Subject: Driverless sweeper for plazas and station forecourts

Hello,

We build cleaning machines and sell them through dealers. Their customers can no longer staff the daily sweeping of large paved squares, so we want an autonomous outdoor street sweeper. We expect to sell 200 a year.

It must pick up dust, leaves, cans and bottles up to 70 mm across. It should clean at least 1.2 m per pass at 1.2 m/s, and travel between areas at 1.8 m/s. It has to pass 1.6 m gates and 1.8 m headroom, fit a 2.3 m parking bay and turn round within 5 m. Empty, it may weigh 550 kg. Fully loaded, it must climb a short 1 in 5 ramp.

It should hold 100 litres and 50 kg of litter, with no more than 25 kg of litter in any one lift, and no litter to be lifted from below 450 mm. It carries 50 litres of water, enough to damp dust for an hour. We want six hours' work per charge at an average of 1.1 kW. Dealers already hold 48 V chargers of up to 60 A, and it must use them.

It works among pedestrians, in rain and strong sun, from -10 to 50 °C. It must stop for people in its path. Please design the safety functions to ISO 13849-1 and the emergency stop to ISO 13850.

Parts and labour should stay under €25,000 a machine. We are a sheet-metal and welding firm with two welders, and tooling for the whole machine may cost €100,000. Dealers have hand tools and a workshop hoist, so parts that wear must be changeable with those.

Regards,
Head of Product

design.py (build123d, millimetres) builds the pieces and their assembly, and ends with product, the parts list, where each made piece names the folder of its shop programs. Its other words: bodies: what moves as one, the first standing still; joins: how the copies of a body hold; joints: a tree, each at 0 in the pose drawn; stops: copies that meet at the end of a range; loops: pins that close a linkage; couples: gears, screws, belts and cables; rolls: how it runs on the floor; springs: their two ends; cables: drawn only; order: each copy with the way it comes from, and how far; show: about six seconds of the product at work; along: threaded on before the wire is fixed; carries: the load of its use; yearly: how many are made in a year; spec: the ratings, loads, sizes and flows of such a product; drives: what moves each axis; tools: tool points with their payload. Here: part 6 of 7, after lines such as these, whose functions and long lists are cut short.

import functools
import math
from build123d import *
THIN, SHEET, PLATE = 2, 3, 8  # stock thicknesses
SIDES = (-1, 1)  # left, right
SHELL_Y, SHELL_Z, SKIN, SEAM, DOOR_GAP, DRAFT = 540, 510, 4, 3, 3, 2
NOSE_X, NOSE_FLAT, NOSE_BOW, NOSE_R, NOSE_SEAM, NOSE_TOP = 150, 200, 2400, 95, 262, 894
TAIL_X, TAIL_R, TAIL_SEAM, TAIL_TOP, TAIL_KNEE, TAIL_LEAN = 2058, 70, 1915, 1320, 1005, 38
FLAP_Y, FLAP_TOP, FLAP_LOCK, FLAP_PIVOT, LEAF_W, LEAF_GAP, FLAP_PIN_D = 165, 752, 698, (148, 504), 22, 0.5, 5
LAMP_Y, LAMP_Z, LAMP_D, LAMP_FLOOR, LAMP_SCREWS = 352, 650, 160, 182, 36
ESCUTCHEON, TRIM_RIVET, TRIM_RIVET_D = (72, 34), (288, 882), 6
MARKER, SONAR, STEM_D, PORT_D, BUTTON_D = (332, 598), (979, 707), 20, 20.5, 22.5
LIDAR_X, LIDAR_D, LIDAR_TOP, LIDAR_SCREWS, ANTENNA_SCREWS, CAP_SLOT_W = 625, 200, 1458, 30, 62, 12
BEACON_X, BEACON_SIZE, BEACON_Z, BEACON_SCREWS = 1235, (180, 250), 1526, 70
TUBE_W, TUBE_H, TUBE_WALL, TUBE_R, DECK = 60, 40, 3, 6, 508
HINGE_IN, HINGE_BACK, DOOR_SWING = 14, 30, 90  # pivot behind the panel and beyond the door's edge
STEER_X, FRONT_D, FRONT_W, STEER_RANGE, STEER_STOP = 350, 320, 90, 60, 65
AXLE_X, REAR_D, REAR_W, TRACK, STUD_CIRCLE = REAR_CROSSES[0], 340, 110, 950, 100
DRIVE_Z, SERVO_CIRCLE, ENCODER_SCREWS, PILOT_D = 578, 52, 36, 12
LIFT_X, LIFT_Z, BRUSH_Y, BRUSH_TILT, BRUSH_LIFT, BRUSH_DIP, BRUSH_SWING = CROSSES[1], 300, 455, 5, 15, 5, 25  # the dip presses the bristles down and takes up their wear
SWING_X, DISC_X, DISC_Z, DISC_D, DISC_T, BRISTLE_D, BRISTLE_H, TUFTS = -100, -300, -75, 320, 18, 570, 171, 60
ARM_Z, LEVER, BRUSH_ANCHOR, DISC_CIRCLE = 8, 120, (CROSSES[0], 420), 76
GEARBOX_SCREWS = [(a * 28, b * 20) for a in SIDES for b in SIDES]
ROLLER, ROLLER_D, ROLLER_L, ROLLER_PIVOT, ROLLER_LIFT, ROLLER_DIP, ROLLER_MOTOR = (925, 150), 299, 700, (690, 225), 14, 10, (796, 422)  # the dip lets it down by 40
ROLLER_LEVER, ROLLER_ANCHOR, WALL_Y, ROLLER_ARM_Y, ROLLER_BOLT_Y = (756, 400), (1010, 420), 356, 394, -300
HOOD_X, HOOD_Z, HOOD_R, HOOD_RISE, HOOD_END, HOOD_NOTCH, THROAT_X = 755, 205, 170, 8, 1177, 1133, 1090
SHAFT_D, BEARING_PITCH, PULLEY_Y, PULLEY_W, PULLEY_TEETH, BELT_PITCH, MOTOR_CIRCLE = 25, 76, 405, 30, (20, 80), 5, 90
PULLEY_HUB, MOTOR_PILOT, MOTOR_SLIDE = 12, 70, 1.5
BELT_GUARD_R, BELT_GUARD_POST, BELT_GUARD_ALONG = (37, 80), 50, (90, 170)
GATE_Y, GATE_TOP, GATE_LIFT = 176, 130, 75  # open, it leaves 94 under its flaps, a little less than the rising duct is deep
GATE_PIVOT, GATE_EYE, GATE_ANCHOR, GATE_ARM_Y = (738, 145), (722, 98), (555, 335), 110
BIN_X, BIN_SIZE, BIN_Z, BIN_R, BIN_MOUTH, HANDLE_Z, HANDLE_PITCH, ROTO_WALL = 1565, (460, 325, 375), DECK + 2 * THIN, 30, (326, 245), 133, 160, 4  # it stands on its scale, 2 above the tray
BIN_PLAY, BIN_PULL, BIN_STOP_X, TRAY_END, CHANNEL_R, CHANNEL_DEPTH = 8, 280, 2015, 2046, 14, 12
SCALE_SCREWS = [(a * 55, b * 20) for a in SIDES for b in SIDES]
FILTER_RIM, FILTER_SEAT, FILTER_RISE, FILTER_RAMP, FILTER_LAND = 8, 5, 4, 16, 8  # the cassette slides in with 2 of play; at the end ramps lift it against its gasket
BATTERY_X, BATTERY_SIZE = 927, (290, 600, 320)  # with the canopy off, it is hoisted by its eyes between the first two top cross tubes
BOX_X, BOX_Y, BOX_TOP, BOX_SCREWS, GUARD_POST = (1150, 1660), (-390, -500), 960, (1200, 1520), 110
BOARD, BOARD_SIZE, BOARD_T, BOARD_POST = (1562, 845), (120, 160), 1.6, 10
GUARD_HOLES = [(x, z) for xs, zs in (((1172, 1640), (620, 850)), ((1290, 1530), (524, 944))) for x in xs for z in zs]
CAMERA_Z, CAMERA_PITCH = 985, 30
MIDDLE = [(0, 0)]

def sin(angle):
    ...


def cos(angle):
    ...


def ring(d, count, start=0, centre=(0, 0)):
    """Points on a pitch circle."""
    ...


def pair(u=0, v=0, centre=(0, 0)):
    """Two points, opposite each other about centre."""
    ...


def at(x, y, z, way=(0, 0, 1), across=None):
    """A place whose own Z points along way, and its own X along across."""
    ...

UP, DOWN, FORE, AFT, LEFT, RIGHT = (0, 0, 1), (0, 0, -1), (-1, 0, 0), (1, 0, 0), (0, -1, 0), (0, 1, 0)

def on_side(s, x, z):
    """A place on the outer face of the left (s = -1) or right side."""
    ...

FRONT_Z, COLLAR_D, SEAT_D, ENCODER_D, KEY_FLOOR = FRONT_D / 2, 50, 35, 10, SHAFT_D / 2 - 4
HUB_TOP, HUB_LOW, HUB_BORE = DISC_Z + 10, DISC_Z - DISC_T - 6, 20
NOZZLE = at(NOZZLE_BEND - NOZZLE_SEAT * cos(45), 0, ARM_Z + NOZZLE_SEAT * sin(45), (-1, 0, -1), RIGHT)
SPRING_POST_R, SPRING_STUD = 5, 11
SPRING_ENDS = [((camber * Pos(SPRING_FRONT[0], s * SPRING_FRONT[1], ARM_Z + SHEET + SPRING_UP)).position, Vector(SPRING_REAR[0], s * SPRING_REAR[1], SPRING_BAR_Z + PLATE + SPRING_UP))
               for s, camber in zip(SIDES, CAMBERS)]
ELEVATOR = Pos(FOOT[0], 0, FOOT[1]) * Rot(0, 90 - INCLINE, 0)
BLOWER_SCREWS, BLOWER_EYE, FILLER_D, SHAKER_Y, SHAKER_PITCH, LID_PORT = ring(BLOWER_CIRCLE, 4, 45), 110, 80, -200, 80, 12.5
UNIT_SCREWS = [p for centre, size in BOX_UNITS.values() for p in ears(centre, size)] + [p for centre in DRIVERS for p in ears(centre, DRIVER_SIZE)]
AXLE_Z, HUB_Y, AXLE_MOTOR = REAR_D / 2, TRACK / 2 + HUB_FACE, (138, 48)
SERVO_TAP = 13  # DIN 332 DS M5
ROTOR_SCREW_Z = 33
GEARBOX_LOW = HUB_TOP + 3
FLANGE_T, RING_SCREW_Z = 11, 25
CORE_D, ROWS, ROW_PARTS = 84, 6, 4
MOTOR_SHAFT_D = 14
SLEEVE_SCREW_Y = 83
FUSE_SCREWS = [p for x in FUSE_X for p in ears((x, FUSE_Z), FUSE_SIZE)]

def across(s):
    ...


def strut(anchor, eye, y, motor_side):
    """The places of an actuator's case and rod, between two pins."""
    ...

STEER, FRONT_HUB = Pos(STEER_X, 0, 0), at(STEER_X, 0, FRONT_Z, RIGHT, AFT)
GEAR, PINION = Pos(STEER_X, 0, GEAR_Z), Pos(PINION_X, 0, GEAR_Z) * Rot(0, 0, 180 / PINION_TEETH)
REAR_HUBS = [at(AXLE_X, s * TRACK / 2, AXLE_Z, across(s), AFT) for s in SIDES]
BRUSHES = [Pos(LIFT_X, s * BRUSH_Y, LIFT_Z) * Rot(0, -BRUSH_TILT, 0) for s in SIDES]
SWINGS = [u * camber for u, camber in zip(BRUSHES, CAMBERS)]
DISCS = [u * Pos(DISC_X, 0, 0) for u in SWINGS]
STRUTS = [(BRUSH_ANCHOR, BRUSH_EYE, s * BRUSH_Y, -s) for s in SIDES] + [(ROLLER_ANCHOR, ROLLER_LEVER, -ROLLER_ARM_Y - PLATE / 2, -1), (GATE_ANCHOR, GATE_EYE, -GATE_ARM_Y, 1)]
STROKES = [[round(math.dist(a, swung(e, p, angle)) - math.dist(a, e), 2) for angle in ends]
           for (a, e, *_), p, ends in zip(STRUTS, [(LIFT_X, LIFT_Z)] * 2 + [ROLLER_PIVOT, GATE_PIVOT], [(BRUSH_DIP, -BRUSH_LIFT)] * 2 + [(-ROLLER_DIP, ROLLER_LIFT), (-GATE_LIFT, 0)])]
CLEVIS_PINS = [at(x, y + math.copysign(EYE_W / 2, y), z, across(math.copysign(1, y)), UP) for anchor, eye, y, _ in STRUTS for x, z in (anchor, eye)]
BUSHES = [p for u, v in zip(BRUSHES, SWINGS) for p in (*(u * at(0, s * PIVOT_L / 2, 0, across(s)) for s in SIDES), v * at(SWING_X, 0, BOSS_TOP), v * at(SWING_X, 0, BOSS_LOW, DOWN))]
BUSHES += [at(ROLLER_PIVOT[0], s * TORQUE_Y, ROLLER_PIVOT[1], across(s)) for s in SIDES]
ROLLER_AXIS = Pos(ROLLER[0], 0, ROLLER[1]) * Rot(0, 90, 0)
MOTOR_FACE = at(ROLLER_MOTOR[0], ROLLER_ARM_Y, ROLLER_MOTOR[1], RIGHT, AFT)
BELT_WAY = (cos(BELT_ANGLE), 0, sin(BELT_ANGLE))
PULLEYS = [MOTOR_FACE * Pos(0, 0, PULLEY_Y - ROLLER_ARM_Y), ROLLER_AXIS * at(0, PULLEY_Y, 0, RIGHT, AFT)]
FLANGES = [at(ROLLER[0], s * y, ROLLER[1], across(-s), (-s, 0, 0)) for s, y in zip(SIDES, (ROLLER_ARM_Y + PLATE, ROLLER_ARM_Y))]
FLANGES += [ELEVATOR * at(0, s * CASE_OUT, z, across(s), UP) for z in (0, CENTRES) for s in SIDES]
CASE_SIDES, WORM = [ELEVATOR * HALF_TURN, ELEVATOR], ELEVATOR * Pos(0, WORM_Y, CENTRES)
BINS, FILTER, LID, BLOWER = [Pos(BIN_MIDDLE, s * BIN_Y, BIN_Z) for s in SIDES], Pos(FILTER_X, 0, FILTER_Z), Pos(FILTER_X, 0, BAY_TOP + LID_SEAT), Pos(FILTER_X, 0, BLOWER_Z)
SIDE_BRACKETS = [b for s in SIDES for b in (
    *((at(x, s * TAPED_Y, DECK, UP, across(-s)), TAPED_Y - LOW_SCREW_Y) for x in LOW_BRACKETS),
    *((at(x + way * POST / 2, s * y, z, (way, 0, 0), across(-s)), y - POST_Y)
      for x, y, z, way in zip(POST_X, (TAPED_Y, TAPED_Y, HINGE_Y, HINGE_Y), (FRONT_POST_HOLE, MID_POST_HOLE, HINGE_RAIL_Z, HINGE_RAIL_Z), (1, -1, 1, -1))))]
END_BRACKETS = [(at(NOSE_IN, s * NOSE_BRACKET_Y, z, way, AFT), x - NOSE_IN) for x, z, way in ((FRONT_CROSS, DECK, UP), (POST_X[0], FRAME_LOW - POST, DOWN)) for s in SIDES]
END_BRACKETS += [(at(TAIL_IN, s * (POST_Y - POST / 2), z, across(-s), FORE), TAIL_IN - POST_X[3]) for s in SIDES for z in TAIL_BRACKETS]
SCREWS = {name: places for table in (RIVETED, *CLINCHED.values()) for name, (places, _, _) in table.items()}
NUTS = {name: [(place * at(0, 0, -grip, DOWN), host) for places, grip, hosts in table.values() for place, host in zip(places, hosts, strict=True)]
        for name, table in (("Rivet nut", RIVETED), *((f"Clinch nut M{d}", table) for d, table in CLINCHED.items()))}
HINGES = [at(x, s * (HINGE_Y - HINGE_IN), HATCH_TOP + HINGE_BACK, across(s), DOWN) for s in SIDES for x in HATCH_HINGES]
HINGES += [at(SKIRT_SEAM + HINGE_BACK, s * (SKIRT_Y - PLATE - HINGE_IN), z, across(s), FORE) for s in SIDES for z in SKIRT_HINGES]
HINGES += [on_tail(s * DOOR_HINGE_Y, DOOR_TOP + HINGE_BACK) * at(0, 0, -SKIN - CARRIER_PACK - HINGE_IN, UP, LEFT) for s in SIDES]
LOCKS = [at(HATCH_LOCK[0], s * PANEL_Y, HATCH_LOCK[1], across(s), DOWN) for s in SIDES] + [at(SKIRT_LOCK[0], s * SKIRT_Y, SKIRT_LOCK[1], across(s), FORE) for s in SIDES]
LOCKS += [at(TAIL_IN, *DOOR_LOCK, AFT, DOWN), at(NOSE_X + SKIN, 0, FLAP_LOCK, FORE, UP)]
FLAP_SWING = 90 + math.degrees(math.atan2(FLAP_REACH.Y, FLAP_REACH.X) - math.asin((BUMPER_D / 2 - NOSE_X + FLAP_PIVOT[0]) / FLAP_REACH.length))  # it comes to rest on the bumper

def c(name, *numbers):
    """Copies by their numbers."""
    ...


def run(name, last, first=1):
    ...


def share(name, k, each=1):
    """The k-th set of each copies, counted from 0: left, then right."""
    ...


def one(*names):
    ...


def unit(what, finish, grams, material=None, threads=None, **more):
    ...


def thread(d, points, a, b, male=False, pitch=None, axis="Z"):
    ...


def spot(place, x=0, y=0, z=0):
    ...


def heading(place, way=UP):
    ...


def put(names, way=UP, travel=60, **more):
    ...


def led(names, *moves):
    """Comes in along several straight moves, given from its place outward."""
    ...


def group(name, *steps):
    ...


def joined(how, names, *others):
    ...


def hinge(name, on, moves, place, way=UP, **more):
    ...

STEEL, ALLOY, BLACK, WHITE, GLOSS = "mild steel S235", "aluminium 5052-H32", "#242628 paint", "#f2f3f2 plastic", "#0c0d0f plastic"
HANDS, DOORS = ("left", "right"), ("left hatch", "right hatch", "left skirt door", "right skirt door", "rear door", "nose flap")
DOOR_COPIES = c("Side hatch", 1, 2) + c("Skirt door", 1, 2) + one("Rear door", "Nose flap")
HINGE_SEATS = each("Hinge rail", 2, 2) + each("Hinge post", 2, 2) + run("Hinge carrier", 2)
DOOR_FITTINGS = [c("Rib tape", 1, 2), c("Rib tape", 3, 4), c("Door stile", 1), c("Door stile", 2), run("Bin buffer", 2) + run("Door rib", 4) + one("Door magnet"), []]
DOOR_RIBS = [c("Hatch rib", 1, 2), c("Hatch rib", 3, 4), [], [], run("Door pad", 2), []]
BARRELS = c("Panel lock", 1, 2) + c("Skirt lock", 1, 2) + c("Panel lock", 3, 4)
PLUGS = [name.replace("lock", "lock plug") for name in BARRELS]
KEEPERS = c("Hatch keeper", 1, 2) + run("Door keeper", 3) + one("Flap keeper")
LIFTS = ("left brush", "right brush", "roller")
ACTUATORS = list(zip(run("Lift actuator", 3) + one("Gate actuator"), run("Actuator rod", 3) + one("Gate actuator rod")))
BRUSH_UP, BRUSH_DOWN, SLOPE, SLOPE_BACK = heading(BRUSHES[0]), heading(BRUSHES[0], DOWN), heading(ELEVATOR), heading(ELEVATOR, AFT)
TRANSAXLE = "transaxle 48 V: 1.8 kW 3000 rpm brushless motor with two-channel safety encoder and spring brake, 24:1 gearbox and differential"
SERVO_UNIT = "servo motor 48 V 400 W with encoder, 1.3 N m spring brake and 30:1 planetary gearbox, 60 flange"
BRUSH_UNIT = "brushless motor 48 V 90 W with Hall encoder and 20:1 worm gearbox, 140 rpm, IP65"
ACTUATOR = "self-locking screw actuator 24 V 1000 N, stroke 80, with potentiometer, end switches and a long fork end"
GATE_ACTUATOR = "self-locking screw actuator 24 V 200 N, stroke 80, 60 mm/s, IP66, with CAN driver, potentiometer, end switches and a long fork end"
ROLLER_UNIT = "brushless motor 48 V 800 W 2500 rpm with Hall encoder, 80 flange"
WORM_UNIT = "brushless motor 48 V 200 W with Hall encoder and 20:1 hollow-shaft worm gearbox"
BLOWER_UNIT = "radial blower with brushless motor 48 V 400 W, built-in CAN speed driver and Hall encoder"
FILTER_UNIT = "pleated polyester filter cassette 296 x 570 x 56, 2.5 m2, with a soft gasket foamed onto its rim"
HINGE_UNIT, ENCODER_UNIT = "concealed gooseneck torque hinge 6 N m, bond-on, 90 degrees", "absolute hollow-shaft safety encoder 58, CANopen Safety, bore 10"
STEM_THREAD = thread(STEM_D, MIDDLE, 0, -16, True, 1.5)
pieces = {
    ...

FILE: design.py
    "Flange bearing ring": unit("sealed flange bearing SBLF205", "steel", 100, "steel", thread(6, [(0, RING_SCREW_Z)], 17, SHAFT_D / 2, axis="Y")),
    "Pivot bush": unit("flanged polymer bush 16 x 20 x 20", "#d9c9a0 plastic", 4, "acetal (POM)"),
    "Clevis pin": unit("grooved clevis pin 10 x 28", "zinc steel", 20, "steel"),
    "Gate pin": unit("grooved clevis pin 10 x 20", "zinc steel", 15, "steel"),
    "Spring post": unit("spring anchor post with eye, M8", "stainless steel", 22, "stainless steel 304", thread(8, MIDDLE, 0, -SPRING_STUD, True)),
    "Board post": unit("hexagon spacer M3 x 10, male and female", "nickel", 2, "brass", thread(3, MIDDLE, 0, -5, True) + thread(3, MIDDLE, BOARD_POST, BOARD_POST - 7.2)),
    "Guard post": unit("hexagon spacer M5 x 110, male and female", "zinc steel", 46, "steel", thread(5, MIDDLE, 0, -6, True) + thread(5, MIDDLE, GUARD_POST, GUARD_POST - 12)),
    "Belt guard post": unit("hexagon spacer M5 x 50, male and female", "zinc steel", 21, "steel", thread(5, MIDDLE, 0, -6, True) + thread(5, MIDDLE, BELT_GUARD_POST, BELT_GUARD_POST - 12)),
    "Bumper plug": unit("ribbed plug for 32 tube", "black plastic", 9, "LDPE"),
    "Rail plug": unit("ribbed plug for 60 x 40 tube", "black plastic", 12, "LDPE"),
    "Lid grommet": unit("grommet for a 5 cable and a 12.5 hole", "black rubber", 1, "rubber EPDM"),
    "Lacing grommet": unit("blind grommet for a 12.5 hole", "black rubber", 1, "rubber EPDM"),
    "Box grommet": unit("membrane grommet for a 44 hole and nine cables, IP65", "black rubber", 9, "rubber EPDM"),
    "Grommet": unit("open grommet for a 44 hole", "black rubber", 6, "rubber EPDM"),

    "Transaxle": unit(TRANSAXLE, BLACK, 26300, "aluminium"),
    "Half shaft": unit(TRANSAXLE, "blackened steel", 3400, "steel", thread(10, ring(STUD_CIRCLE, 4, 45), HUB_Y, HUB_Y + 20, True)),
    "Rear rim": unit("solid-tyred wheel 340 x 110, four studs on 100", "#1a1a1b paint", 2200, "steel"),
    "Rear tyre": unit("solid-tyred wheel 340 x 110, four studs on 100", "#202122 rubber", 5800, "rubber NR"),
    "Front rim": unit("solid-tyred wheel 320 x 90 for two 6205", "#1a1a1b paint", 1700, "aluminium"),
    "Front tyre": unit("solid-tyred wheel 320 x 90 for two 6205", "#202122 rubber", 4000, "rubber NR"),
    "Steering servo": unit(SERVO_UNIT, "black paint", 3000, "aluminium", thread(5, ring(SERVO_CIRCLE, 4, 45), 0, 12)),
    "Steering servo shaft": unit(SERVO_UNIT, "steel", 100, "steel", thread(5, MIDDLE, 0, SERVO_TAP)),
    "Steering encoder": unit(ENCODER_UNIT, "aluminium", 180, "aluminium"),
    "Encoder rotor": unit(ENCODER_UNIT, "steel", 45, "steel", thread(4, [(0, ROTOR_SCREW_Z)], 9, ENCODER_D / 2, axis="Y")),
    "Brush gearmotor": unit(BRUSH_UNIT, "#3a3c3f paint", 2000, "aluminium", thread(6, GEARBOX_SCREWS, ARM_Z, ARM_Z - 14)),
    "Brush shaft": unit(BRUSH_UNIT, "steel", 260, "steel", thread(8, MIDDLE, HUB_LOW + 1, HUB_LOW + 22)),
    "Brush disc": unit("polypropylene side brush 570 on a 320 disc", "#4a4a48 plastic", 1100, "PP", thread(6, ring(DISC_CIRCLE, 3), DISC_Z - DISC_T, DISC_Z - DISC_T + 15.5)),
    "Brush bristles": unit("polypropylene side brush 570 on a 320 disc", "#191d27 plastic", 1100, "PP"),

    "Spray nozzle": unit("fan spray nozzle on a stalk, M10 x 1, for 8 tube, 0.25 l/min at 4 bar, with tip strainer", "stainless steel", 90, "stainless steel 304", thread(10, MIDDLE, 0, -9, True, 1)),
    "Lift actuator": unit(ACTUATOR, "aluminium", 850, "aluminium"),
    "Actuator rod": unit(ACTUATOR, "stainless steel", 200, "stainless steel 304"),
    "Gate actuator": unit(GATE_ACTUATOR, "aluminium", 850, "aluminium"),
    "Gate actuator rod": unit(GATE_ACTUATOR, "stainless steel", 200, "stainless steel 304"),
    "Roller brush": unit("polypropylene roller brush 300 x 700, bore 25", "#d8d8d2 plastic", 5200, "PP", thread(8, [(ROLLER_BOLT_Y, 0)], -SHAFT_D / 2, -CORE_D / 2, axis="X")),
    "Roller motor": unit(ROLLER_UNIT, "black paint", 3400, "aluminium", thread(6, ring(MOTOR_CIRCLE, 4, 45), 0, -14)),
    "Roller motor shaft": unit(ROLLER_UNIT, "steel", 110, "steel"),
    "Motor pulley": unit("timing pulley HTD 5M, 20 teeth", "zinc steel", 160, "steel", thread(6, [(0, PULLEY_W + PULLEY_HUB / 2)], MOTOR_SHAFT_D / 2 + 8, MOTOR_SHAFT_D / 2, axis="Y")),
    "Roller pulley": unit("timing pulley HTD 5M, 80 teeth", "aluminium", 820, "aluminium", thread(6, [(0, PULLEY_W + PULLEY_HUB / 2)], SHAFT_D / 2 + 8, SHAFT_D / 2, axis="Y")),
    "Roller belt": unit("timing belt HTD 5M, 860 x 25", "black rubber", 75, "rubber CR"),
    "Elevator belt": unit("conveyor belt 620 x 1950 with 45 cleats, a K10 guide and a stainless hinge-pin lacing", "#2c2e30 rubber", 7200, "rubber NR"),
    "Elevator gearmotor": unit(WORM_UNIT, "#3c5a78 paint", 4200, "aluminium"),
    "Elevator gearmotor sleeve": unit(WORM_UNIT, "steel", 730, "steel", thread(6, [(0, SLEEVE_SCREW_Y)], 22.5, SHAFT_D / 2)),
    "Dust filter": unit(FILTER_UNIT, "#e8e2c8 plastic", 1800, "PP"),
    "Filter shaker": unit("vibration motor 24 V 20 W, 50 N at 4000 rpm", "aluminium", 380, "aluminium"),
    "Blower": unit(BLOWER_UNIT, "aluminium", 2900, "aluminium", thread(6, BLOWER_SCREWS, 0, 11)),
    "Blower impeller": unit(BLOWER_UNIT, "aluminium", 500, "aluminium"),
    "Bin handle": unit("bridge handle, 160 between M8 holes", "black plastic", 110, "PA6-GF30", thread(8, pair(HANDLE_PITCH / 2), 0, 16)),
    "Bin grip": unit("snap-in recessed grip with closed back, for a 110 x 40 cut-out", "black plastic", 40, "PP"),
    "Bin load cell": unit("single-point load cell 150 kg with 240 x 180 platform and overload stops, 24 V, CAN, IP67", "aluminium", 1100, "aluminium", thread(6, SCALE_SCREWS, 0, 12)),
    "Fill sensor": unit("ultrasonic fill level sensor 24 V with angled head, CAN, IP67", "black plastic", 45, "ABS", STEM_THREAD),
    "Tank cap": unit("vented snap-in tank cap 80", "#1e5fb4 plastic", 45, "LDPE"),
    "Tank inlet": unit("spin-weld tank inlet with anti-siphon float valve and level switch", "white plastic", 60, "HDPE"),
    "Tank strainer": unit("spin-weld tank outlet with strainer, for 8 tube", "white plastic", 35, "HDPE"),
    "Tank drain": unit("spin-weld flush tank outlet, for 12 hose", "white plastic", 8, "HDPE"),
    "Drain cock": unit("bulkhead ball drain cock M20 x 1.5, for 12 hose", "black plastic", 50, "PP", STEM_THREAD),
    "Water pump": unit("diaphragm pump 24 V 40 W, 4 bar, with built-in bypass", "black plastic", 700, "PP"),
    "Water valve": unit("solenoid valve 24 V 5 W, one inlet and two outlets", "black plastic", 150, "PA6"),
    "Battery": unit("LiFePO4 battery 48 V 150 Ah with BMS protection, thermistor and two lifting eyes", "#30465e paint", 65000, "steel", thread(4, FUSE_SCREWS, BATTERY_SIZE[1] / 2, BATTERY_SIZE[1] / 2 - 8, axis="Y")),
    "Battery fuse": unit("fuse 150 A 80 V in its holder", "#a02820 plastic", 150, "PA6"),
    "Charge fuse": unit("fuse 80 A 80 V in its holder", "#a02820 plastic", 150, "PA6"),
    "Traction controller": unit("brushless traction controller 48 V 100 A, CAN", "aluminium", 1500, "aluminium"),
    "Main contactor": unit("contactor 48 V 150 A with precharge, coil 24 V", "black plastic", 450, "PA6"),
    "Main fuse": unit("fuse 100 A 80 V in its holder", "#a02820 plastic", 150, "PA6"),
    "Converter": unit("isolated converter 48 V to 24 V 20 A", "aluminium", 900, "aluminium"),
    "Fused busbar": unit("fused busbar, 12 ways, 48 V and 24 V", "black plastic", 400, "PA6"),
    "Safety controller": unit("programmable safety controller 24 V for vehicles, to 70 C: 20 safe inputs, safe speed monitor, CANopen Safety, 8 safe outputs, two 10 A relay contacts", "#e6b800 plastic", 350, "PA6"),
    "Cooling fan": unit("filter fan 24 V 12 W, 80 mm, IP55, 45 m3/h through both mats", "black plastic", 240, "PA6"),
    "Outlet filter": unit("outlet filter for an 80 fan, IP55", "black plastic", 45, "PA6"),
    "Motor driver": unit("brushless servo driver 48 V 30 A, CAN, with brake output", "#2a2d31 paint", 480, "aluminium"),
    "Charge socket": unit("charge socket 48 V 60 A with cap", "#e07a1e plastic", 160, "PA6", thread(44, MIDDLE, 0, -20, True, 1.5)),
    "Isolator": unit("battery isolator switch 48 V 150 A", "#c0281e plastic", 180, "PA6", thread(24, MIDDLE, 0, -20, True, 1.5)),
    "Water coupling": unit("bulkhead hose coupling with open bore", "#1e5fb4 plastic", 30, "acetal (POM)", thread(20, MIDDLE, 0, -20, True, 1.5)),
    "Socket nut": unit("panel nut M44 x 1.5", "black plastic", 8, "PA6", thread(44, MIDDLE, 0, -6, pitch=1.5)),
    "Isolator nut": unit("panel nut M24 x 1.5", "black plastic", 4, "PA6", thread(24, MIDDLE, 0, -6, pitch=1.5)),
    "Coupling nut": unit("panel nut M20 x 1.5", "black plastic", 3, "PA6", thread(20, MIDDLE, 0, -6, pitch=1.5)),
    "Safety scanner": unit("safety laser scanner 24 V 4 W, 190 degrees, 16 switched field sets to 3 m, CANopen Safety, two OSSD outputs, Ethernet", "black plastic", 650, "PC"),
    "Ground sensor": unit("safety 3D time-of-flight sensor 24 V 10 W, 68 x 58 degrees, 16 switched zone sets, CANopen Safety, two OSSD outputs, Ethernet", "black plastic", 400, "aluminium"),
    "Contact edge": unit("pressure-sensitive safety edge 22, two-channel, self-adhesive, 1650 long", "black rubber", 480, "rubber EPDM"),
    "Reset button": unit("blue push button 20, one contact", "#1e5fb4 plastic", 20, "PA6", STEM_THREAD),
    "Computer": unit("fanless navigation computer 24 V 60 W with IMU", "#33363a paint", 2800, "aluminium"),
    "Radio router": unit("4G router and RTK receiver 24 V 8 W", "#33363a paint", 300, "aluminium"),
    "Front camera": unit("Ethernet camera 24 V 3 W", "black plastic", 80, "aluminium", thread(4, pair(CAMERA_PITCH / 2), 0, 9)),
    "Rear camera": unit("reversing camera 24 V 2 W", "black plastic", 30, "ABS", STEM_THREAD),
    "Lidar": unit("16-line lidar 24 V 9 W, Ethernet", "#22303c paint", 800, "aluminium", thread(5, pair(0, LIDAR_SCREWS), 0, -9)),
    "Satellite antenna": unit("RTK GNSS antenna 152", "white plastic", 380, "ASA", thread(5, pair(0, ANTENNA_SCREWS), 0, 10)),
    "Beacon": unit("low LED warning beacon 24 V 12 W", "#8d949a plastic", 420, "PC", thread(5, pair(0, BEACON_SCREWS), 0, 10)),
    "Headlamp": unit("LED ring headlamp 24 V 12 W", "#e4eefc plastic", 170, "PC", thread(4, pair(LAMP_SCREWS), 0, 8.2)),
    "Marker lamp": unit("amber LED marker lamp 24 V 1 W", "#e08a28 plastic", 30, "PC", STEM_THREAD),
    "Tail lamp": unit("red LED tail lamp 24 V 2 W", "#b81c1c plastic", 45, "PC", STEM_THREAD),
    "Ultrasonic sensor": unit("ultrasonic sensor 24 V", "#b9bcbc plastic", 15, "ABS", STEM_THREAD),
    "Panel nut": unit("panel nut M20 x 1.5", "black plastic", 3, "PA6", thread(STEM_D, MIDDLE, 0, -6, pitch=1.5)),
    "Stop button": unit("emergency stop button 22, two contacts", "#d01818 plastic", 60, "PA6", thread(22, MIDDLE, 0, -16, True, 1)),
    "Stop button nut": unit("panel nut M22 x 1", "black plastic", 3, "PA6", thread(22, MIDDLE, 0, -6, pitch=1)),
    "Door switch": unit("coded magnetic safety switch 24 V, two contacts, assured on within 5 and off beyond 15", "#e6b800 plastic", 20, "PA6"),
    "Door magnet": unit("coded magnet for a safety switch", "#e6b800 plastic", 20, "PA6"),
    "Hinge base": unit(HINGE_UNIT, "stainless steel", 70, "stainless steel 304"),
    "Hinge neck": unit(HINGE_UNIT, "stainless steel", 130, "stainless steel 304"),
    "Panel lock": unit("quarter-turn cam lock 19 with oval escutcheon, grip 4", "black paint", 70, "zinc", thread(19, MIDDLE, SKIN, -12, True, 1)),
    "Panel lock plug": unit("quarter-turn cam lock 19 with oval escutcheon, grip 4", "chrome", 20, "zinc", thread(5, MIDDLE, -14.2, -6)),
    "Skirt lock": unit("quarter-turn cam lock 19, grip 3", "chrome", 40, "zinc", thread(19, MIDDLE, SHEET, -12, True, 1)),
    "Skirt lock plug": unit("quarter-turn cam lock 19, grip 3", "chrome", 20, "zinc", thread(5, MIDDLE, -14.2, -6)),
    "Lock nut": unit("lock nut M19 x 1", "zinc steel", 5, "steel", thread(19, MIDDLE, 0, -3, pitch=1)),
    "Lock cam": unit("cranked cam 36 for a cam lock", "zinc steel", 12, "steel"),
}

bodies = {
    "frame": one("Side rail"),
    "fork": one("Steering stem", "Fork crown", "Stem nut", "Stem key", "Steering gear", "Gear set screw", "Stop sleeve", "Stop screw", "Encoder rotor", "Rotor set screw", "Front axle", "Hub spacer", "Axle spacer")
            + run("Fork leg", 2) + run("Stem bearing cone", 2) + run("Wheel bearing inner ring", 2) + run("Fork bolt", 2),
    "pinion": one("Steering pinion", "Steering servo shaft", "Hub set screw", "Pinion washer", "Pinion screw, thread lock"),
    "front wheel": one("Front rim", "Front tyre") + run("Wheel bearing outer ring", 2),
    "roller arms": one("Lever arm", "Idler plate", "Motor arm", "Torque tube", "Roller motor", "Roller belt", "Belt guard") + c("Pivot bush", 9, 10) + run("Flange bearing", 2) + run("Arm bearing screw", 4)
                   + run("Idler bolt", 2) + run("Motor washer", 4) + run("Motor screw", 4) + run("Belt guard post", 2) + run("Belt guard screw", 2),
    "roller": one("Roller shaft", "Roller brush", "Roller bolt", "Shaft key", "Roller pulley") + c("Hub set screw", 3) + run("Flange bearing ring", 2) + run("Ring set screw", 2),
    "roller rotor": one("Roller motor shaft", "Motor pulley") + c("Hub set screw", 2),
    "foot drum": one("Foot shaft") + run("Drum tube", 2) + run("Drum disc", 4) + c("Flange bearing ring", 3, 4) + c("Ring set screw", 3, 4),
    "head drum": one("Head shaft", "Elevator gearmotor sleeve") + c("Drum tube", 3, 4) + c("Shaft key", 2) + c("Gear set screw", 2) + run("Drum disc", 8, 5) + c("Flange bearing ring", 5, 6) + c("Ring set screw", 5, 6),
    "impeller": one("Blower impeller"),
    "litter gate": one("Litter gate") + run("Gate arm", 2) + c("Front flap", 2, 3) + c("Front strip", 2, 3) + run("Flap screw", 6, 3) + run("Clinch nut M4", 6, 3),
}
joints = [
    hinge("steering", "frame", "fork", GEAR, range=[-STEER_RANGE, STEER_RANGE]),  # as the servo is limited; the stop sleeves meet at STEER_STOP
    hinge("steering pinion", "frame", "pinion", PINION),
    hinge("front wheel", "fork", "front wheel", FRONT_HUB, DOWN),
    hinge("roller lift", "frame", "roller arms", at(ROLLER_PIVOT[0], 0, ROLLER_PIVOT[1], LEFT), range=[-ROLLER_DIP, ROLLER_LIFT]),
    hinge("roller spin", "roller arms", "roller", ROLLER_AXIS, RIGHT),
    hinge("roller motor", "roller arms", "roller rotor", MOTOR_FACE),
    hinge("elevator", "frame", "head drum", WORM, RIGHT),
    hinge("elevator foot", "frame", "foot drum", ELEVATOR, RIGHT),
    hinge("blower", "frame", "impeller", BLOWER * Pos(0, 0, 100)),
    hinge("litter gate", "frame", "litter gate", at(GATE_PIVOT[0], 0, GATE_PIVOT[1], RIGHT), range=[0, GATE_LIFT]),
]
stops, loops, springs = [], [], []
drives = [
    {"joint": "steering", "by": one("Steering servo", "Steering servo shaft"), "rated": 80, "peak": 160, "speed": 45, "brake": True},
    {"joint": "roller spin", "by": one("Roller motor", "Roller motor shaft"), "rated": 12, "peak": 24, "speed": 3600},
    {"joint": "elevator", "by": one("Elevator gearmotor", "Elevator gearmotor sleeve"), "rated": 9, "peak": 18, "speed": 880},
    {"joint": "blower", "by": one("Blower", "Blower impeller"), "rated": 0.8, "peak": 1.2, "speed": 27000},
]
joins = [
    *joined("weld", one("Front member") + run("Cross member", 3) + run("Rear member", 2) + one("Apron", "Rear skirt"), *run("Side rail", 2)),  # MIG, in a jig
    *joined("weld", run("Stringer", 2), "Cross member-3", "Rear member-1"), *joined("weld", run("Axle post", 2), "Rear member-1"),
    *joined("weld", one("Steering plate"), "Front member-1", "Cross member-1"), *joined("weld", one("Deck"), *run("Cross member", 3)), *joined("weld", one("Bin tray"), *run("Rear member", 2)),
    *joined("weld", run("Chamber wall", 2), "Cross member-3", "Deck-1", "Roller hood-1", "Throat plate-1"), *joined("weld", run("Inner lug", 2), "Cross member-2"),
    *joined("weld", run("Brush anchor", 2), "Cross member-1"), *joined("weld", one("Roller anchor"), "Cross member-3"), ["Door sill-1", "Rear member-2", "weld"],
    *joined("weld", run("Front stay", 2), "Front member-1", "Apron-1", "Bumper-1"), *joined("weld", run("Side stay", 2), "Apron-1", "Bumper-1"),
    *joined("weld", run("Gate lug", 2), "Roller hood-1"), *joined("weld", run("Gate arm", 2), "Litter gate-1"), ["Gate anchor-1", "Cross member-2", "weld"], ["Scanner mast-1", "Rear member-2", "weld"],
    *joined("weld", run("Scale cradle", 2), *run("Rear member", 2)), *joined("weld", run("Bin runner", 4), "Bay floor-1"), ["Lidar shelf-1", "Top cross-1", "weld"],
    ["Lid gasket-1", "Bin bay-1", "glue"], *joined("glue", one("Tail", "Duct gasket"), "Exhaust duct-1"), *joined("glue", run("Door pad", 2), "Rear door-1"),
    *joined("weld", run("Bin rail", 8), "Bin tray-1"), *[[a, b, "glue"] for a, b in zip(run("Tank pad", 6), run("Tank stop", 6))],
    *joined("weld", run("Tank stop", 6), "Deck-1"), *joined("press", run("Bumper plug", 2), "Bumper-1"), ["Contact edge-1", "Bumper-1", "glue"], *joined("weld", run("Mudguard", 2), "Rear skirt-1"),
    *joined("weld", one("Steering stem") + run("Fork leg", 2), "Fork crown-1"), *joined("press", run("Stem bearing cup", 2) + one("Stem seal"), "Steering head-1"),
    ["Stem bearing cone-1", "Steering stem-1", "press"], ["Pilot bush-1", "Drive plate-1", "press"],
    *joined("weld", run("Gear guard", 2), "Drive plate-1"), *joined("press", run("Wheel bearing outer ring", 2), "Front rim-1"),
    *joined("weld", one("Lever arm", "Motor arm"), "Torque tube-1"), *joined("press", c("Pivot bush", 9, 10), "Torque tube-1"),
    *[join for k in range(4) for join in joined("weld", share("Drum disc", k, 2), "Foot shaft-1" if k < 2 else "Head shaft-1", f"Drum tube-{k + 1}")], ["Head cover-1", "Front cover-1", "weld"],
    *[[f"{name}-{k}", host, "crimp" if name == "Rivet nut" else "press"] for name, nuts in NUTS.items() for k, (_, host) in enumerate(nuts, 1)],  # clinch nuts cold-flow the sheet into a groove
    *joined("weld", one("Bay floor") + run("Filter rail", 2), "Bin bay-1"), ["Bin divider-1", "Bay floor-1", "weld"], *joined("glue", run("Bin seal", 2), "Bay floor-1"), *joined("press", run("Shaker stud", 4), "Bin bay-1"),
    ["Tank cap-1", "Water tank-1", "snap"], *joined("weld", one("Tank inlet", "Tank strainer", "Tank drain"), "Water tank-1"),  # spin welded
    ["Lid grommet-1", "Filter lid-1", "press"], *joined("press", run("Grommet", 3), "Deck-1"), *joined("press", run("Box grommet", 7), "Electrical box-1"),
    *joined("glue", run("Corner bead", 4), "Electrical box-1"), ["Box gasket-1", "Box guard-1", "glue"],
    *joined("weld", run("Top cross", 4), *run("Top rail", 2)), *joined("weld", one("Nose cross"), *run("Waist rail", 2)),
    *joined("glue", run("End bracket", 4) + run("Lamp dish", 2) + c("Flap leaf", 1, 2) + one("Flap keeper", "Nose seal"), "Nose-1"),  # methacrylate adhesive
    *joined("glue", run("End bracket", 8, 5) + c("Door keeper", 3, 4) + one("Door switch", "Tail seal"), "Tail-1"), *joined("glue", c("Flap leaf", 3, 4), "Nose flap-1"), *joined("glue", run("Door keeper", 2), "Apron-1"),
    *joined("glue", one("Lidar window", "Beacon plinth", "Antenna plinth"), "Roof-1"),  # polyurethane, which also seals
    *joined("glue", one("Left seam tape", "Right seam tape", "Visor tape"), "Roof-1", "Visor-1"), *joined("glue", one("Lidar cap"), "Lidar window-1"),  # antennas and beacon are bedded on sealant, which isn't drawn
]
for k, (s, hand) in enumerate(zip(SIDES, HANDS)):
    n, side, brush = k + 1, f"{hand.title()} side-1", f"{hand} brush"
    bodies |= {
        f"{hand} wheel": c("Half shaft", n) + c("Rear rim", n) + c("Rear tyre", n) + share("Wheel nut", k, 4),
        f"{brush} lift arm": c("Lift arm", n) + share("Pivot tube", k, 2) + c("Spring bar", n) + share("Pivot bush", k, 4) + c("Spring post", 2 * n) + c("Swing spring", n)
                             + c("Swing stop", n) + c("Stop screw", n + 3),
        f"{brush} swing arm": [f"{name}-{n}" for name in ("Swing arm", "Swing plate", "Swing pin", "Brush gearmotor", "Spray nozzle", "Nozzle nut")]
                              + c("Pin washer", 2 * n) + c("Pin bolt", 2 * n) + c("Spring post", 2 * n - 1) + share("Gearmotor screw", k, 4),
        f"{brush} disc": [f"{name}-{n}" for name in ("Brush shaft", "Brush hub", "Brush disc", "Brush bristles", "Hub washer", "Hub bolt")] + share("Disc screw", k, 3),
        f"{hand} bin": c("Bin", n) + c("Bin handle", n) + share("Bin grip", k, 2) + share("Handle washer", k, 2) + share("Handle bolt", k, 2),
    }
    joints += [
        hinge(f"{hand} wheel", "frame", f"{hand} wheel", REAR_HUBS[k], (0, 0, -s)),
        hinge(f"{brush} lift", "frame", f"{brush} lift arm", BRUSHES[k], RIGHT, range=[-BRUSH_DIP, BRUSH_LIFT]),
        hinge(f"{brush} swing", f"{brush} lift arm", f"{brush} swing arm", SWINGS[k] * Pos(SWING_X, 0, 0), range=sorted([0, s * BRUSH_SWING])),  # it yields inward when struck
        hinge(f"{brush} spin", f"{brush} swing arm", f"{brush} disc", DISCS[k] * Pos(0, 0, GEARBOX_LOW), (0, 0, s)),
        {"name": f"{hand} bin", "type": "slide", "on": "frame", "moves": f"{hand} bin", "at": spot(BINS[k]), "axis": AFT, "range": [0, BIN_PULL], "lifts_off": True, "after": {"rear door lock": 90, "rear door": DOOR_SWING}},
    ]
    stops += [{"joint": f"{brush} swing", "at": angle, "between": c("Swing arm", n) + stop} for angle, stop in ((0, c("Swing stop", n)), (s * BRUSH_SWING, c("Lift arm", n)))]
    stops += [{"joint": f"{hand} bin", "at": far, "between": c("Bin", n) + stop} for far, stop in ((0, one("Bin tray")), (BIN_PULL, c("Bin stop", n)))]
    a, b = SPRING_ENDS[k]
    springs.append({"copy": f"Swing spring-{n}", "from": [f"{brush} swing arm", spot(BRUSHES[k], *(a + (b - a).normalized() * SPRING_POST_R))],
                    "to": [f"{brush} lift arm", spot(BRUSHES[k], *(b - (b - a).normalized() * SPRING_POST_R))]})
    drives += [{"joint": f"{hand} wheel", "by": one("Transaxle") + c("Half shaft", n), "rated": 64, "peak": 138, "speed": 750, "brake": True},  # half of one motor and one brake, through the differential
               {"joint": f"{brush} spin", "by": c("Brush gearmotor", n) + c("Brush shaft", n), "rated": 4, "peak": 8, "speed": 840}]
    posts = c("Front post", n) + share("Middle post", k, 2) + c("Rear post", n)
    joins += [
        [f"Axle plate-{n}", f"Axle post-{n}", "weld"], [f"Outer lug-{n}", f"Side rail-{n}", "weld"], *joined("press", c("Rail plug", n, n + 2), f"Side rail-{n}"),
        *joined("weld", share("Pivot tube", k, 2) + c("Spring bar", n), f"Lift arm-{n}"), *joined("weld", c("Swing pin", n) + c("Swing arm", n), f"Swing plate-{n}"),  # the pin round its head only
        *joined("snap", share("Bin grip", k, 2), f"Bin-{n}"), [f"Gate clip-{n}", f"Gate pin-{n}", "snap"], [f"Filter step-{n}", f"Filter rail-{n}", "weld"], [f"Lacing grommet-{n}", f"Elevator side-{n}", "press"],
        *joined("glue", c("Carrier tape", n), "Tail-1", f"Hinge carrier-{n}"), *joined("glue", share("Door rib", k, 2), f"Door pad-{n}"),
        *joined("weld", c("Hinge post", n), "Rear skirt-1", f"Side rail-{n}"),
        *[[bush_name, tube, "press"] for j, tube in enumerate(share("Pivot tube", k, 2)) for bush_name in share("Pivot bush", 2 * k + j, 2)],
        *joined("weld", c("Elevator hanger", n) + c("Tension lug", n), f"Elevator side-{n}"), *joined("weld", share("Hanger gusset", k, 2), f"Elevator hanger-{n}"), [f"Belt skirt-{n}", f"Elevator side-{n}", "glue"],
        *[[a, b, "weld"] for a, b in zip(posts, share("Post foot", k, 4))], *joined("weld", posts[1:], f"Top rail-{n}"), *joined("weld", posts[:2], f"Waist rail-{n}"),
        *joined("glue", share("Bracket pad", k, 5) + c("Rail tape", n) + c("Hatch keeper", n) + c("Canopy seal", n), side), *[[a, b, "glue"] for a, b in zip(share("Side bracket", k, 7), share("Bracket pad", k, 5))],
        *joined("glue", share("Side bracket", k, 7)[5:] + c("Rail tape", n), f"Hinge rail-{n}"), *[[a, b, "glue"] for a, b in zip(DOOR_RIBS[k], DOOR_FITTINGS[k])],
        *joined("glue", share("Cheek boss", k, 3) + one(f"{hand.title()} seam tape"), f"{hand.title()} cheek-1"), [f"Flap clip-{n}", f"Flap pin-{n}", "snap"], [f"Trim rivet-{n}", side, "snap"],
    ]
for k, (lift, arm) in enumerate(zip((*LIFTS, "gate"), ("left brush lift arm", "right brush lift arm", "roller arms", "litter gate"))):
    case, rod = strut(*STRUTS[k])
    bodies |= {f"{lift} actuator": [ACTUATORS[k][0]] + c("Clevis pin", 2 * k + 1) + c("Clevis clip", 2 * k + 1), f"{lift} rod": [ACTUATORS[k][1]] + c("Clevis pin", 2 * k + 2) + c("Clevis clip", 2 * k + 2)}
    joints += [hinge(f"{lift} actuator pivot", "frame", f"{lift} actuator", case, RIGHT),
               {"name": f"{lift} actuator", "type": "slide", "on": f"{lift} actuator", "moves": f"{lift} rod", "at": spot(case, 130), "axis": heading(case, AFT), "range": STROKES[k]}]
    loops.append({"between": [f"{lift} rod", arm], "at": spot(rod), "axis": RIGHT})  # where the pin lies in a slot, the arm's weight keeps it at the end
    force, speed = (1000, 12) if lift in LIFTS else (200, 60)
    drives.append({"joint": f"{lift} actuator", "by": list(ACTUATORS[k]), "rated": force, "peak": force, "speed": speed, "brake": True})  # no brake but a self-locking screw
    joins += [[a, b, "snap"] for a, b in zip(share("Clevis clip", k, 2), share("Clevis pin", k, 2))]
for k, door in enumerate(DOORS):
    necks, bases = (share("Hinge neck", k, 2), share("Hinge base", k, 2)) if k < len(HINGES) // 2 else (c("Flap leaf", 3, 4), [])
    bodies |= {door: [DOOR_COPIES[k], BARRELS[k], f"Lock nut-{k + 1}", *necks, *DOOR_FITTINGS[k], *DOOR_RIBS[k]], f"{door} lock": [PLUGS[k], f"Lock cam-{k + 1}", f"Cam screw-{k + 1}"]}
    if bases:
        joints.append(hinge(door, "frame", door, HINGES[2 * k], LEFT, range=[0, DOOR_SWING], after={f"{door} lock": 90}, holds_by=[bases[0], necks[0]]))
        seats = DOOR_RIBS[k] or 2 * (DOOR_FITTINGS[k] if "skirt" in door else [DOOR_COPIES[k]])
        joins += [[half, seat, "glue"] for half, seat in zip(necks + bases, seats + HINGE_SEATS[2 * k:])] + joined("glue", DOOR_FITTINGS[k], DOOR_COPIES[k])
        stops.append({"joint": door, "at": DOOR_SWING, "between": [necks[0], bases[0]]})
    else:
        joints.append(hinge(door, "frame", door, at(FLAP_PIVOT[0], 0, FLAP_PIVOT[1], LEFT), range=[0, round(FLAP_SWING, 1)], after={f"{door} lock": 90}, holds_by="hand"))
        stops.append({"joint": door, "at": round(FLAP_SWING, 1), "between": one("Nose flap", "Bumper")})
    joints.append(hinge(f"{door} lock", door, f"{door} lock", LOCKS[k], range=[0, 90], holds_by=[BARRELS[k], PLUGS[k]]))
    stops.append({"joint": door, "at": 0, "between": [DOOR_COPIES[k], f"Side rail-{k - 1}" if "skirt" in door else KEEPERS[k]]})


def sideways(names, travel=60, inward=False):
    """Left copies from the left, then right copies from the right."""
    half = len(names) // 2
    return [put(names[k * half:(k + 1) * half], across(-s if inward else s), travel) for k, s in enumerate(SIDES)]


def driven_in(names, places, travel=30):
    """Screws, each along its own axis; those that point the same way share a step."""
    ways = {}
    for name, place in zip(names, places):
        ways.setdefault(tuple(v + 0.0 for v in heading(place)), []).append(name)
    return [put(same, way, travel) for way, same in ways.items()]


def nut_steps(hosts, aside=(0, 0, 0)):
    """A rivet nut goes in from its screw's side, a clinch nut from behind; aside: how the tool comes in past what lies opposite."""
    ways = {}
    for name, nuts in NUTS.items():
        for k, (place, host) in enumerate(nuts, 1):
            if host in hosts:
                ways.setdefault(tuple(v + 0.0 for v in heading(place, DOWN if name == "Rivet nut" else UP)), []).append(f"{name}-{k}")
    return [led(same, (way, 20), (Vector(way) + Vector(aside), 300)) for way, same in ways.items()]


def with_nuts(*copies):
    """Sheets get their nuts under the press, before they are built in."""
    return [group(copy.lower(), [copy], *nut_steps([copy])) for copy in copies]


def cover_steps(k):
    """A cover goes in behind the roller's arm with its front edge, and swings over the shaft."""
    n, s, swing = k + 1, SIDES[k], 18
    turn = {"at": [HOOD_X, s * (WALL_Y + 2 * SHEET), 0], "axis": [0, 0, s], "angle": swing}
    return [*with_nuts(f"Chamber cover-{n}"), {**led([f"@chamber cover-{n}"], ((cos(swing), s * sin(swing), 0), 60), (across(s), 300)), "turn": turn}, put(share("Chamber screw", k, 3), across(s))]


def brush_steps(k):
    n, out, up, down = k + 1, across(SIDES[k]), heading(SWINGS[k]), heading(SWINGS[k], DOWN)
    tubes, bushes = share("Pivot tube", k, 2), share("Pivot bush", k, 4)
    return [
        group(f"swing arm {n}", c("Swing arm", n), put(c("Swing plate", n), down), put(c("Swing pin", n), up, 80), put(c("Spring post", 2 * n - 1), up),
              put(c("Spray nozzle", n), heading(SWINGS[k] * NOZZLE)), put(c("Nozzle nut", n), heading(SWINGS[k] * NOZZLE, DOWN)),
              put(c("Brush gearmotor", n) + c("Brush shaft", n), down), put(share("Gearmotor screw", k, 4), up)),
        group(f"brush arm {n}", c("Lift arm", n), put(tubes[:1], out), put(tubes[1:], heading(BRUSHES[k], FORE)), put(c("Spring bar", n), heading(BRUSHES[k], FORE), 100),
              *driven_in(bushes, BUSHES[4 * k:]), put(c("Spring post", 2 * n), BRUSH_UP), put([f"@swing arm {n}"], up, 140),
              put(c("Pin washer", 2 * n), down), put(c("Pin bolt", 2 * n), down), put(c("Swing stop", n), across(-SIDES[k])), put(c("Stop screw", n + 3), BRUSH_DOWN),
              put(c("Swing spring", n), BRUSH_UP),  # the spring is stretched and hooked in
              put(c("Lift actuator", n) + c("Actuator rod", n)), *pin_steps(2 * n)),
        led([f"@brush arm {n}"], (DOWN, 35), (FORE, 15), (DOWN, 400)), put(c("Lift pin", n), out, 110),
        *[led(c(name, 2 * n - 1), (across(-SIDES[k]), 25), (FORE, 30), (DOWN, 400)) for name in ("Pin washer", "Pin bolt")], *pin_steps(2 * n - 1),
    ]


def pin_steps(n):
    out = heading(CLEVIS_PINS[n - 1])
    return [led(c("Clevis pin", n), (out, 40), *([(AFT, 100)] if n in (1, 3) else []), (out, 200)), put(c("Clevis clip", n), DOWN, 20)]


def disc_steps(k):
    n, down = k + 1, heading(SWINGS[k], DOWN)
    return [group(f"disc {n}", c("Brush disc", n) + c("Brush bristles", n), put(c("Brush hub", n), down, 220), put(share("Disc screw", k, 3), down)),
            put([f"@disc {n}"], down, 120), put(c("Hub washer", n), down), put(c("Hub bolt", n), down)]


def bin_steps(k):
    """A bin is lifted over its stop."""
    fittings = [put(c("Bin handle", k + 1), AFT), *[led(share(name, k, 2), (FORE, 160), (UP, 400)) for name in ("Handle washer", "Handle bolt")], *sideways(share("Bin grip", k, 2))]
    return [group(f"bin {k + 1}", c("Bin", k + 1), *fittings), led([f"@bin {k + 1}"], (UP, 9), (AFT, 560))]


def door_steps(k):
    out, back = heading(LOCKS[k]), heading(LOCKS[k], DOWN)
    onward = [(FORE, 130), (DOWN, 450)] if "skirt" in DOORS[k] else [(back, 450)]
    return [put([BARRELS[k], PLUGS[k]], out), *[led([f"{name}-{k + 1}"], (back, far), *onward) for name, far in (("Lock nut", 15.5), ("Lock cam", 4), ("Cam screw", 7))]]


def hung_door(k):
    """A door is set in its opening, and the hinges are bonded across both."""
    out, back = heading(LOCKS[k]), heading(LOCKS[k], DOWN)
    door = [group(DOORS[k], [DOOR_COPIES[k]], *[put(layer, back) for layer in (DOOR_FITTINGS[k], DOOR_RIBS[k]) if layer]), put([f"@{DOORS[k]}"], out)]
    return [*door, *[put([base, neck], back) for base, neck in zip(share("Hinge base", k, 2), share("Hinge neck", k, 2))], put([KEEPERS[k]], back, 15), *door_steps(k)]


def panel_screws(first, last):
    """They are reached from above, with the canopy off."""
    result = []
    for n in range(first, last + 1):
        place = (SIDE_BRACKETS + END_BRACKETS)[n - 1][0]
        x, y, z = place.position
        result.append(led(c("Panel screw", n), (heading(place), 65 if x > TAIL_SEAM else 100 if z == DECK else 25), (AFT if x < NOSE_SEAM else FORE if x > TAIL_SEAM else across(-math.copysign(1, y)), 100), (UP, 1100)))
    return result


def side_steps(k):
    n, out, back = k + 1, across(SIDES[k]), across(-SIDES[k])
    return [group(f"side {n}", one(f"{HANDS[k].title()} side"), put(share("Bracket pad", k, 5) + c("Rail tape", n) + c("Canopy seal", n), back), put(c("Hinge rail", n), back),
                  put(share("Side bracket", k, 7), back), put(c("Marker lamp", n) + c("Ultrasonic sensor", n), out),
                  put(c("Panel nut", n, n + 2), back), put(c("Trim rivet", n), heading(on_side(SIDES[k], *TRIM_RIVET)), 20), *hung_door(k)),
            put([f"@side {n}"], out, 200), *panel_screws(7 * k + 1, 7 * k + 7)]


def drum(k, shaft):
    discs = share("Drum disc", k, 4)
    return group(f"drum {k + 1}", one(shaft), *sideways(discs[::2], 500), *sideways(discs[1::2], 200), *sideways(share("Drum tube", k, 2), 500))


def elevator_side(k):
    n, out, back = k + 1, across(SIDES[k]), across(-SIDES[k])
    bolts = [2 * k + 1, 2 * k + 2, 2 * k + 5, 2 * k + 6]
    return group(f"elevator side {n}", c("Elevator side", n), *nut_steps(c("Elevator side", n), out), put(c("Elevator hanger", n) + c("Tension lug", n), out),
                 put(share("Hanger gusset", k, 2), out), put(c("Lacing grommet", n), out), put(c("Belt skirt", n), back),
                 *[put(c("Flange bearing", j) + c("Flange bearing ring", j), out) for j in (n + 2, n + 4)], put(c("Drum bearing screw", *bolts), back), put(c("Drum bearing nut", *bolts), out),
                 put(c("Tension nut", n), SLOPE), put(c("Tension bolt", n), SLOPE))


def frame_side(k):
    n = k + 1
    return group(f"frame side {n}", c("Top rail", n), put(share("Middle post", k, 2) + c("Rear post", n), DOWN), put(c("Waist rail", n), FORE), put(c("Front post", n), DOWN), put(share("Post foot", k, 4), DOWN))


order = [
    # the chassis is welded and coated; its rivet nuts are set after that
    {"put": one("Side rail")}, put(one("Front member") + run("Cross member", 3) + run("Rear member", 2), RIGHT), put(c("Side rail", 2), RIGHT), put(run("Stringer", 2)),
    put(run("Axle post", 2) + run("Inner lug", 2) + run("Outer lug", 2) + run("Brush anchor", 2) + one("Roller anchor", "Gate anchor") + run("Scale cradle", 2), DOWN), put(run("Axle plate", 2), DOWN),
    *with_nuts(*one("Scanner mast")), put(["@scanner mast-1"], DOWN),
    *with_nuts(*one("Deck", "Roller hood", "Throat plate"), *run("Chamber wall", 2)), put(one("Steering plate", "Bin tray")), put(["@deck-1"]), put(run("Tank stop", 6) + run("Bin rail", 8)), put(one("Door sill"), AFT),
    group("roller chamber", ["@chamber wall-1"], put(["@roller hood-1", "@throat plate-1"], RIGHT), put(["@chamber wall-2"], RIGHT), put(run("Gate lug", 2), FORE)), put(["@roller chamber"], DOWN, 500),
    put(one("Apron"), FORE, 320), put(run("Front stay", 2), FORE, 160), *sideways(run("Side stay", 2)), put(one("Bumper"), DOWN),
    put(one("Rear skirt"), DOWN, 450), put(run("Hinge post", 2) + run("Mudguard", 2), DOWN, 450),
    *nut_steps(run("Side rail", 2) + run("Stringer", 2) + run("Rear member", 2) + one("Front member")),
    put(run("Bumper plug", 2) + c("Rail plug", 3, 4), AFT), put(c("Rail plug", 1, 2), FORE), put(run("Grommet", 3)), put(one("Contact edge"), FORE, 320),
    put(run("Tank pad", 6)), put(run("Bin stop washer", 2)), put(run("Bin stop", 2)), put(run("Bin stop nut", 2), DOWN), put(run("Bin load cell", 2)), put(run("Load cell screw", 8), DOWN),
    led(one("Drain cock"), (RIGHT, 45), (DOWN, 450)), led(c("Panel nut", 13), (LEFT, 130), (FORE, 100), (UP, 200)),
    put(run("Tie rod", 4)), put(run("Rod lock nut", 4), UP, 420), *[led(c("Rod nut", k + 5, k + 7), (DOWN, 60), (across(s), 500)) for k, s in enumerate(SIDES)],

    # steering and wheels
    group("steering head", one("Steering head"), put(one("Stem bearing cup"), DOWN), put(c("Stem bearing cup", 2))),
    put(["@steering head"], UP, 180), put(run("Head screw", 4)),
    group("front wheel", one("Front rim", "Front tyre"), put(c("Wheel bearing inner ring", 2) + c("Wheel bearing outer ring", 2), RIGHT), put(one("Hub spacer"), LEFT, 90),
          put(one("Wheel bearing inner ring", "Wheel bearing outer ring"), LEFT), put(one("Front axle"), RIGHT, 130), put(one("Axle spacer"), LEFT)),
    group("fork", one("Fork crown"), put(one("Steering stem")), put(run("Fork leg", 2), DOWN), put(one("Stem seal"), UP, 280), put(one("Stem bearing cone"), UP, 280),  # pressed on at the bench
          put(["@front wheel"], DOWN, 250), *sideways(run("Fork bolt", 2))),
    put(["@fork"], DOWN, 350), put(c("Stem bearing cone", 2), UP, 130), put(one("Stem nut"), UP, 100), put(one("Stem key"), AFT, 20),
    group("steering gear", one("Steering gear"), put(one("Stop sleeve")), put(one("Stop screw"))), put(["@steering gear"], UP, 100), put(one("Gear set screw"), RIGHT),
    group("steering drive", one("Drive plate"), *[put(c("Gear guard", n), DOWN) for n in (1, 2)], put(one("Pilot bush")), put(c("Stop sleeve", 2, 3), DOWN), put(c("Stop screw", 2, 3), DOWN),
          put(one("Steering servo", "Steering servo shaft"), UP, 80), put(run("Servo screw", 4), DOWN),
          put(one("Steering pinion"), DOWN), led(one("Hub set screw"), (heading(PINION, RIGHT), 20), (DOWN, 100)), put(one("Pinion washer"), DOWN), put(one("Pinion screw, thread lock"), DOWN)),

    put(run("Drive pillar", 4)), put(["@steering drive"], UP, 120), put(run("Pillar screw", 4), UP, 100), put(one("Steering encoder", "Encoder rotor")), put(run("Encoder screw", 2)), put(one("Rotor set screw"), RIGHT),
    put(one("Transaxle") + run("Half shaft", 2), DOWN, 300), put(run("Axle bolt", 4), DOWN), *[led(share("Axle nut", k, 2), (UP, 20), (across(s), 400)) for k, s in enumerate(SIDES)],
    *[put(c("Rear rim", k + 1) + c("Rear tyre", k + 1), across(s), 160) for k, s in enumerate(SIDES)], *sideways(run("Wheel nut", 8)),

    # main roller; it is changed from the left, with the idler and the cover off
    *cover_steps(1),
    group("roller arms", one("Torque tube"), *sideways(one("Lever arm", "Motor arm")), *sideways(c("Pivot bush", 9, 10)),
          put(c("Flange bearing", 2) + c("Flange bearing ring", 2), LEFT), put(c("Arm bearing screw", 3, 4), LEFT)),
    put(["@roller arms"], DOWN, 450), put(one("Roller rod"), LEFT, 1000), *sideways(c("Pin washer", 5, 6), 20), *sideways(c("Pin bolt", 5, 6), 25),
    led(one("Roller motor", "Roller motor shaft"), (LEFT, 60), ((-cos(15), 0, -sin(15)), 187), (DOWN, 450)), put(run("Motor washer", 4), RIGHT, 30), put(run("Motor screw", 4), RIGHT, 30),
    put(one("Roller shaft"), RIGHT, 1000), put(one("Roller brush"), LEFT, 1000), put(one("Roller bolt"), DOWN, 150), *cover_steps(0),
    group("idler", one("Idler plate"), put(one("Flange bearing", "Flange bearing ring"), RIGHT), put(c("Arm bearing screw", 1, 2), RIGHT)), put(["@idler"], LEFT, 160), put(run("Idler bolt", 2), LEFT),
    put(run("Ring set screw", 2), DOWN), put(one("Shaft key"), DOWN, 20), put(one("Roller pulley"), RIGHT),
    group("belt", one("Roller belt"), led(one("Motor pulley"), (BELT_WAY, 60), (RIGHT, 60))), put(["@belt"], RIGHT), *driven_in(c("Hub set screw", 2, 3), [p * at(0, 0, 0, RIGHT) for p in PULLEYS], 15),
    put(run("Belt guard post", 2), RIGHT), put(one("Belt guard"), RIGHT), put(run("Belt guard screw", 2), RIGHT),
    led(c("Lift actuator", 3) + c("Actuator rod", 3), (UP, 32), (LEFT, 18), (DOWN, 32), (LEFT, 16), (DOWN, 450)), *pin_steps(5), *pin_steps(6),
    put(c("Front flap", 1, 4) + one("Rear flap") + run("Side flap", 2), DOWN, 120), put(c("Front strip", 1, 4) + one("Cross strip") + run("Side strip", 2), DOWN, 120),
    put(run("Flap screw", 2), FORE, 16), *driven_in(run("Flap screw", 18, 7), SCREWS["cross flap"][6:] + SCREWS["side flap"], 16),
    group("litter gate", one("Litter gate"), put(run("Gate arm", 2), FORE), *nut_steps(one("Litter gate")), put(c("Front flap", 2, 3), DOWN, 120), put(c("Front strip", 2, 3), DOWN, 120), put(run("Flap screw", 6, 3), FORE)),
    put(["@litter gate"], DOWN, 170), *sideways(run("Gate pin", 2), 30), put(run("Gate clip", 2), DOWN, 20),
    led(list(ACTUATORS[3]), ((-cos(35), 0, -sin(35)), 50), (DOWN, 400)), *pin_steps(7), *pin_steps(8),

    # elevator
    drum(0, "Foot shaft"), drum(1, "Head shaft"), elevator_side(0), elevator_side(1), group("hood", one("Front cover"), put(one("Head cover"), SLOPE)),
    group("elevator", ["@elevator side 1"], put(["@drum 1", "@drum 2"], RIGHT, 80), {"put": one("Elevator belt"), "in_place": "wound"}, put(["@elevator side 2"], RIGHT, 160),
          *driven_in(run("Ring set screw", 6, 3), [p * at(0, 0, 0, RIGHT) for p in FLANGES[2:]], 15), put(c("Shaft key", 2), SLOPE_BACK, 20), put(run("Worm spacer", 4), RIGHT),
          put(one("Elevator gearmotor", "Elevator gearmotor sleeve"), RIGHT, 110), put(run("Worm screw", 4), RIGHT), put(c("Gear set screw", 2), SLOPE),
          put(one("Back cover"), SLOPE_BACK), put(["@hood"], SLOPE, 860), put(run("Cover screw", 6), heading(ELEVATOR, FORE)), put(run("Cover screw", 12, 7), SLOPE_BACK),
          put(one("Boot pan"), heading(ELEVATOR, DOWN), 280), put(run("Boot screw", 4), SLOPE_BACK)),
    put(["@elevator"], SLOPE, 600), put(run("Hanger screw", 4)),

    # side brushes
    *brush_steps(0), *brush_steps(1),

    # dust, water and power
    group("blower", one("Filter lid"), put(one("Lid grommet")), put(one("Blower", "Blower impeller")), put(run("Lid washer", 10, 7), DOWN), put(run("Blower screw", 4), DOWN)),
    group("bay floor", one("Bay floor"), put(one("Bin divider")), put(run("Bin runner", 4), DOWN)),
    *[group(f"filter rail {n}", c("Filter rail", n), put(c("Filter step", n), UP, 80)) for n in (1, 2)],
    group("bin bay", one("Bin bay"), *nut_steps(one("Bin bay"), (0, 0, -1)), put(run("Shaker stud", 4), DOWN), put(["@filter rail 1", "@filter rail 2"], DOWN, 600), put(["@bay floor"], DOWN, 450), put(run("Bin seal", 2), DOWN, 400),
          *[led(c("Fill sensor", k + 1), (across(-s), 230), (UP, 200)) for k, s in enumerate(SIDES)], *sideways(c("Panel nut", 11, 12)),
          put(one("Shaker bar")), put(one("Filter shaker", "Lid gasket")), put(run("Shaker nut", 4)), put(["@blower"], UP, 120), put(run("Lid washer", 6)), put(run("Lid screw", 6)),
          led(one("Dust filter", "Filter gasket"), (AFT, FILTER_LAND), ((FILTER_RAMP, 0, -FILTER_RISE), 1), (AFT, 340)), put(run("Filter screw", 2), AFT)),
    *bin_steps(0), *bin_steps(1), put(["@bin bay"], AFT, 560), put(run("Bay screw", 4)),
    put(one("Battery"), UP, 500), put(run("Battery screw", 6)), put(one("Battery fuse", "Charge fuse"), RIGHT), put(run("Fuse screw", 4), RIGHT),
    group("tank", one("Water tank"), put(one("Tank cap", "Tank inlet"), UP, 110), put(one("Tank strainer"), RIGHT, 90), put(one("Tank drain"), DOWN)), put(["@tank"], UP, 420),
    put(run("Rod sleeve", 4), UP, 400), put(run("Tank bar", 2)), put(run("Rod nut", 4)),
    put(one("Water pump", "Water valve")), put(run("Pump screw", 4)),
    group("electrical box", one("Electrical box"), *nut_steps(one("Electrical box")), put(one("Outlet filter"), FORE), put(one("Cooling fan"), AFT), *driven_in(run("Fan screw", 8), SCREWS["fan"], 70)),
    put(["@electrical box"], LEFT, 200), put(run("Box screw", 4)), put(run("Box grommet", 4), FORE, 20), put(run("Box grommet", 7, 5), AFT, 20),
    {"put": run("Corner bead", 4), "in_place": "poured"}, group("box lid", one("Box guard"), put(one("Box gasket"), RIGHT)),
    put(one("Traction controller", "Main contactor", "Main fuse", "Converter", "Fused busbar", "Safety controller") + run("Motor driver", 5) + run("Board post", 4) + run("Guard post", len(GUARD_HOLES)), LEFT, 160),
    put(run("Unit screw", len(UNIT_SCREWS)), LEFT, 160), put(one("Controller board"), LEFT, 160), put(run("Board screw", 4), LEFT, 160), put(["@box lid"], LEFT), put(run("Guard screw", len(GUARD_HOLES)), LEFT),
    group("service plate", one("Service plate"), *nut_steps(one("Service plate")), put(one("Charge socket", "Isolator", "Water coupling", "Safety scanner"), FORE, 70), put(one("Socket nut", "Isolator nut", "Coupling nut"), AFT, 70), put(run("Scanner screw", 2), FORE)),
    led(["@service plate"], (FORE, 10), (UP, 420)), put(run("Service screw", 2), FORE), put(one("Ground sensor"), FORE, 220), put(c("Scanner screw", 3, 4), FORE, 220),
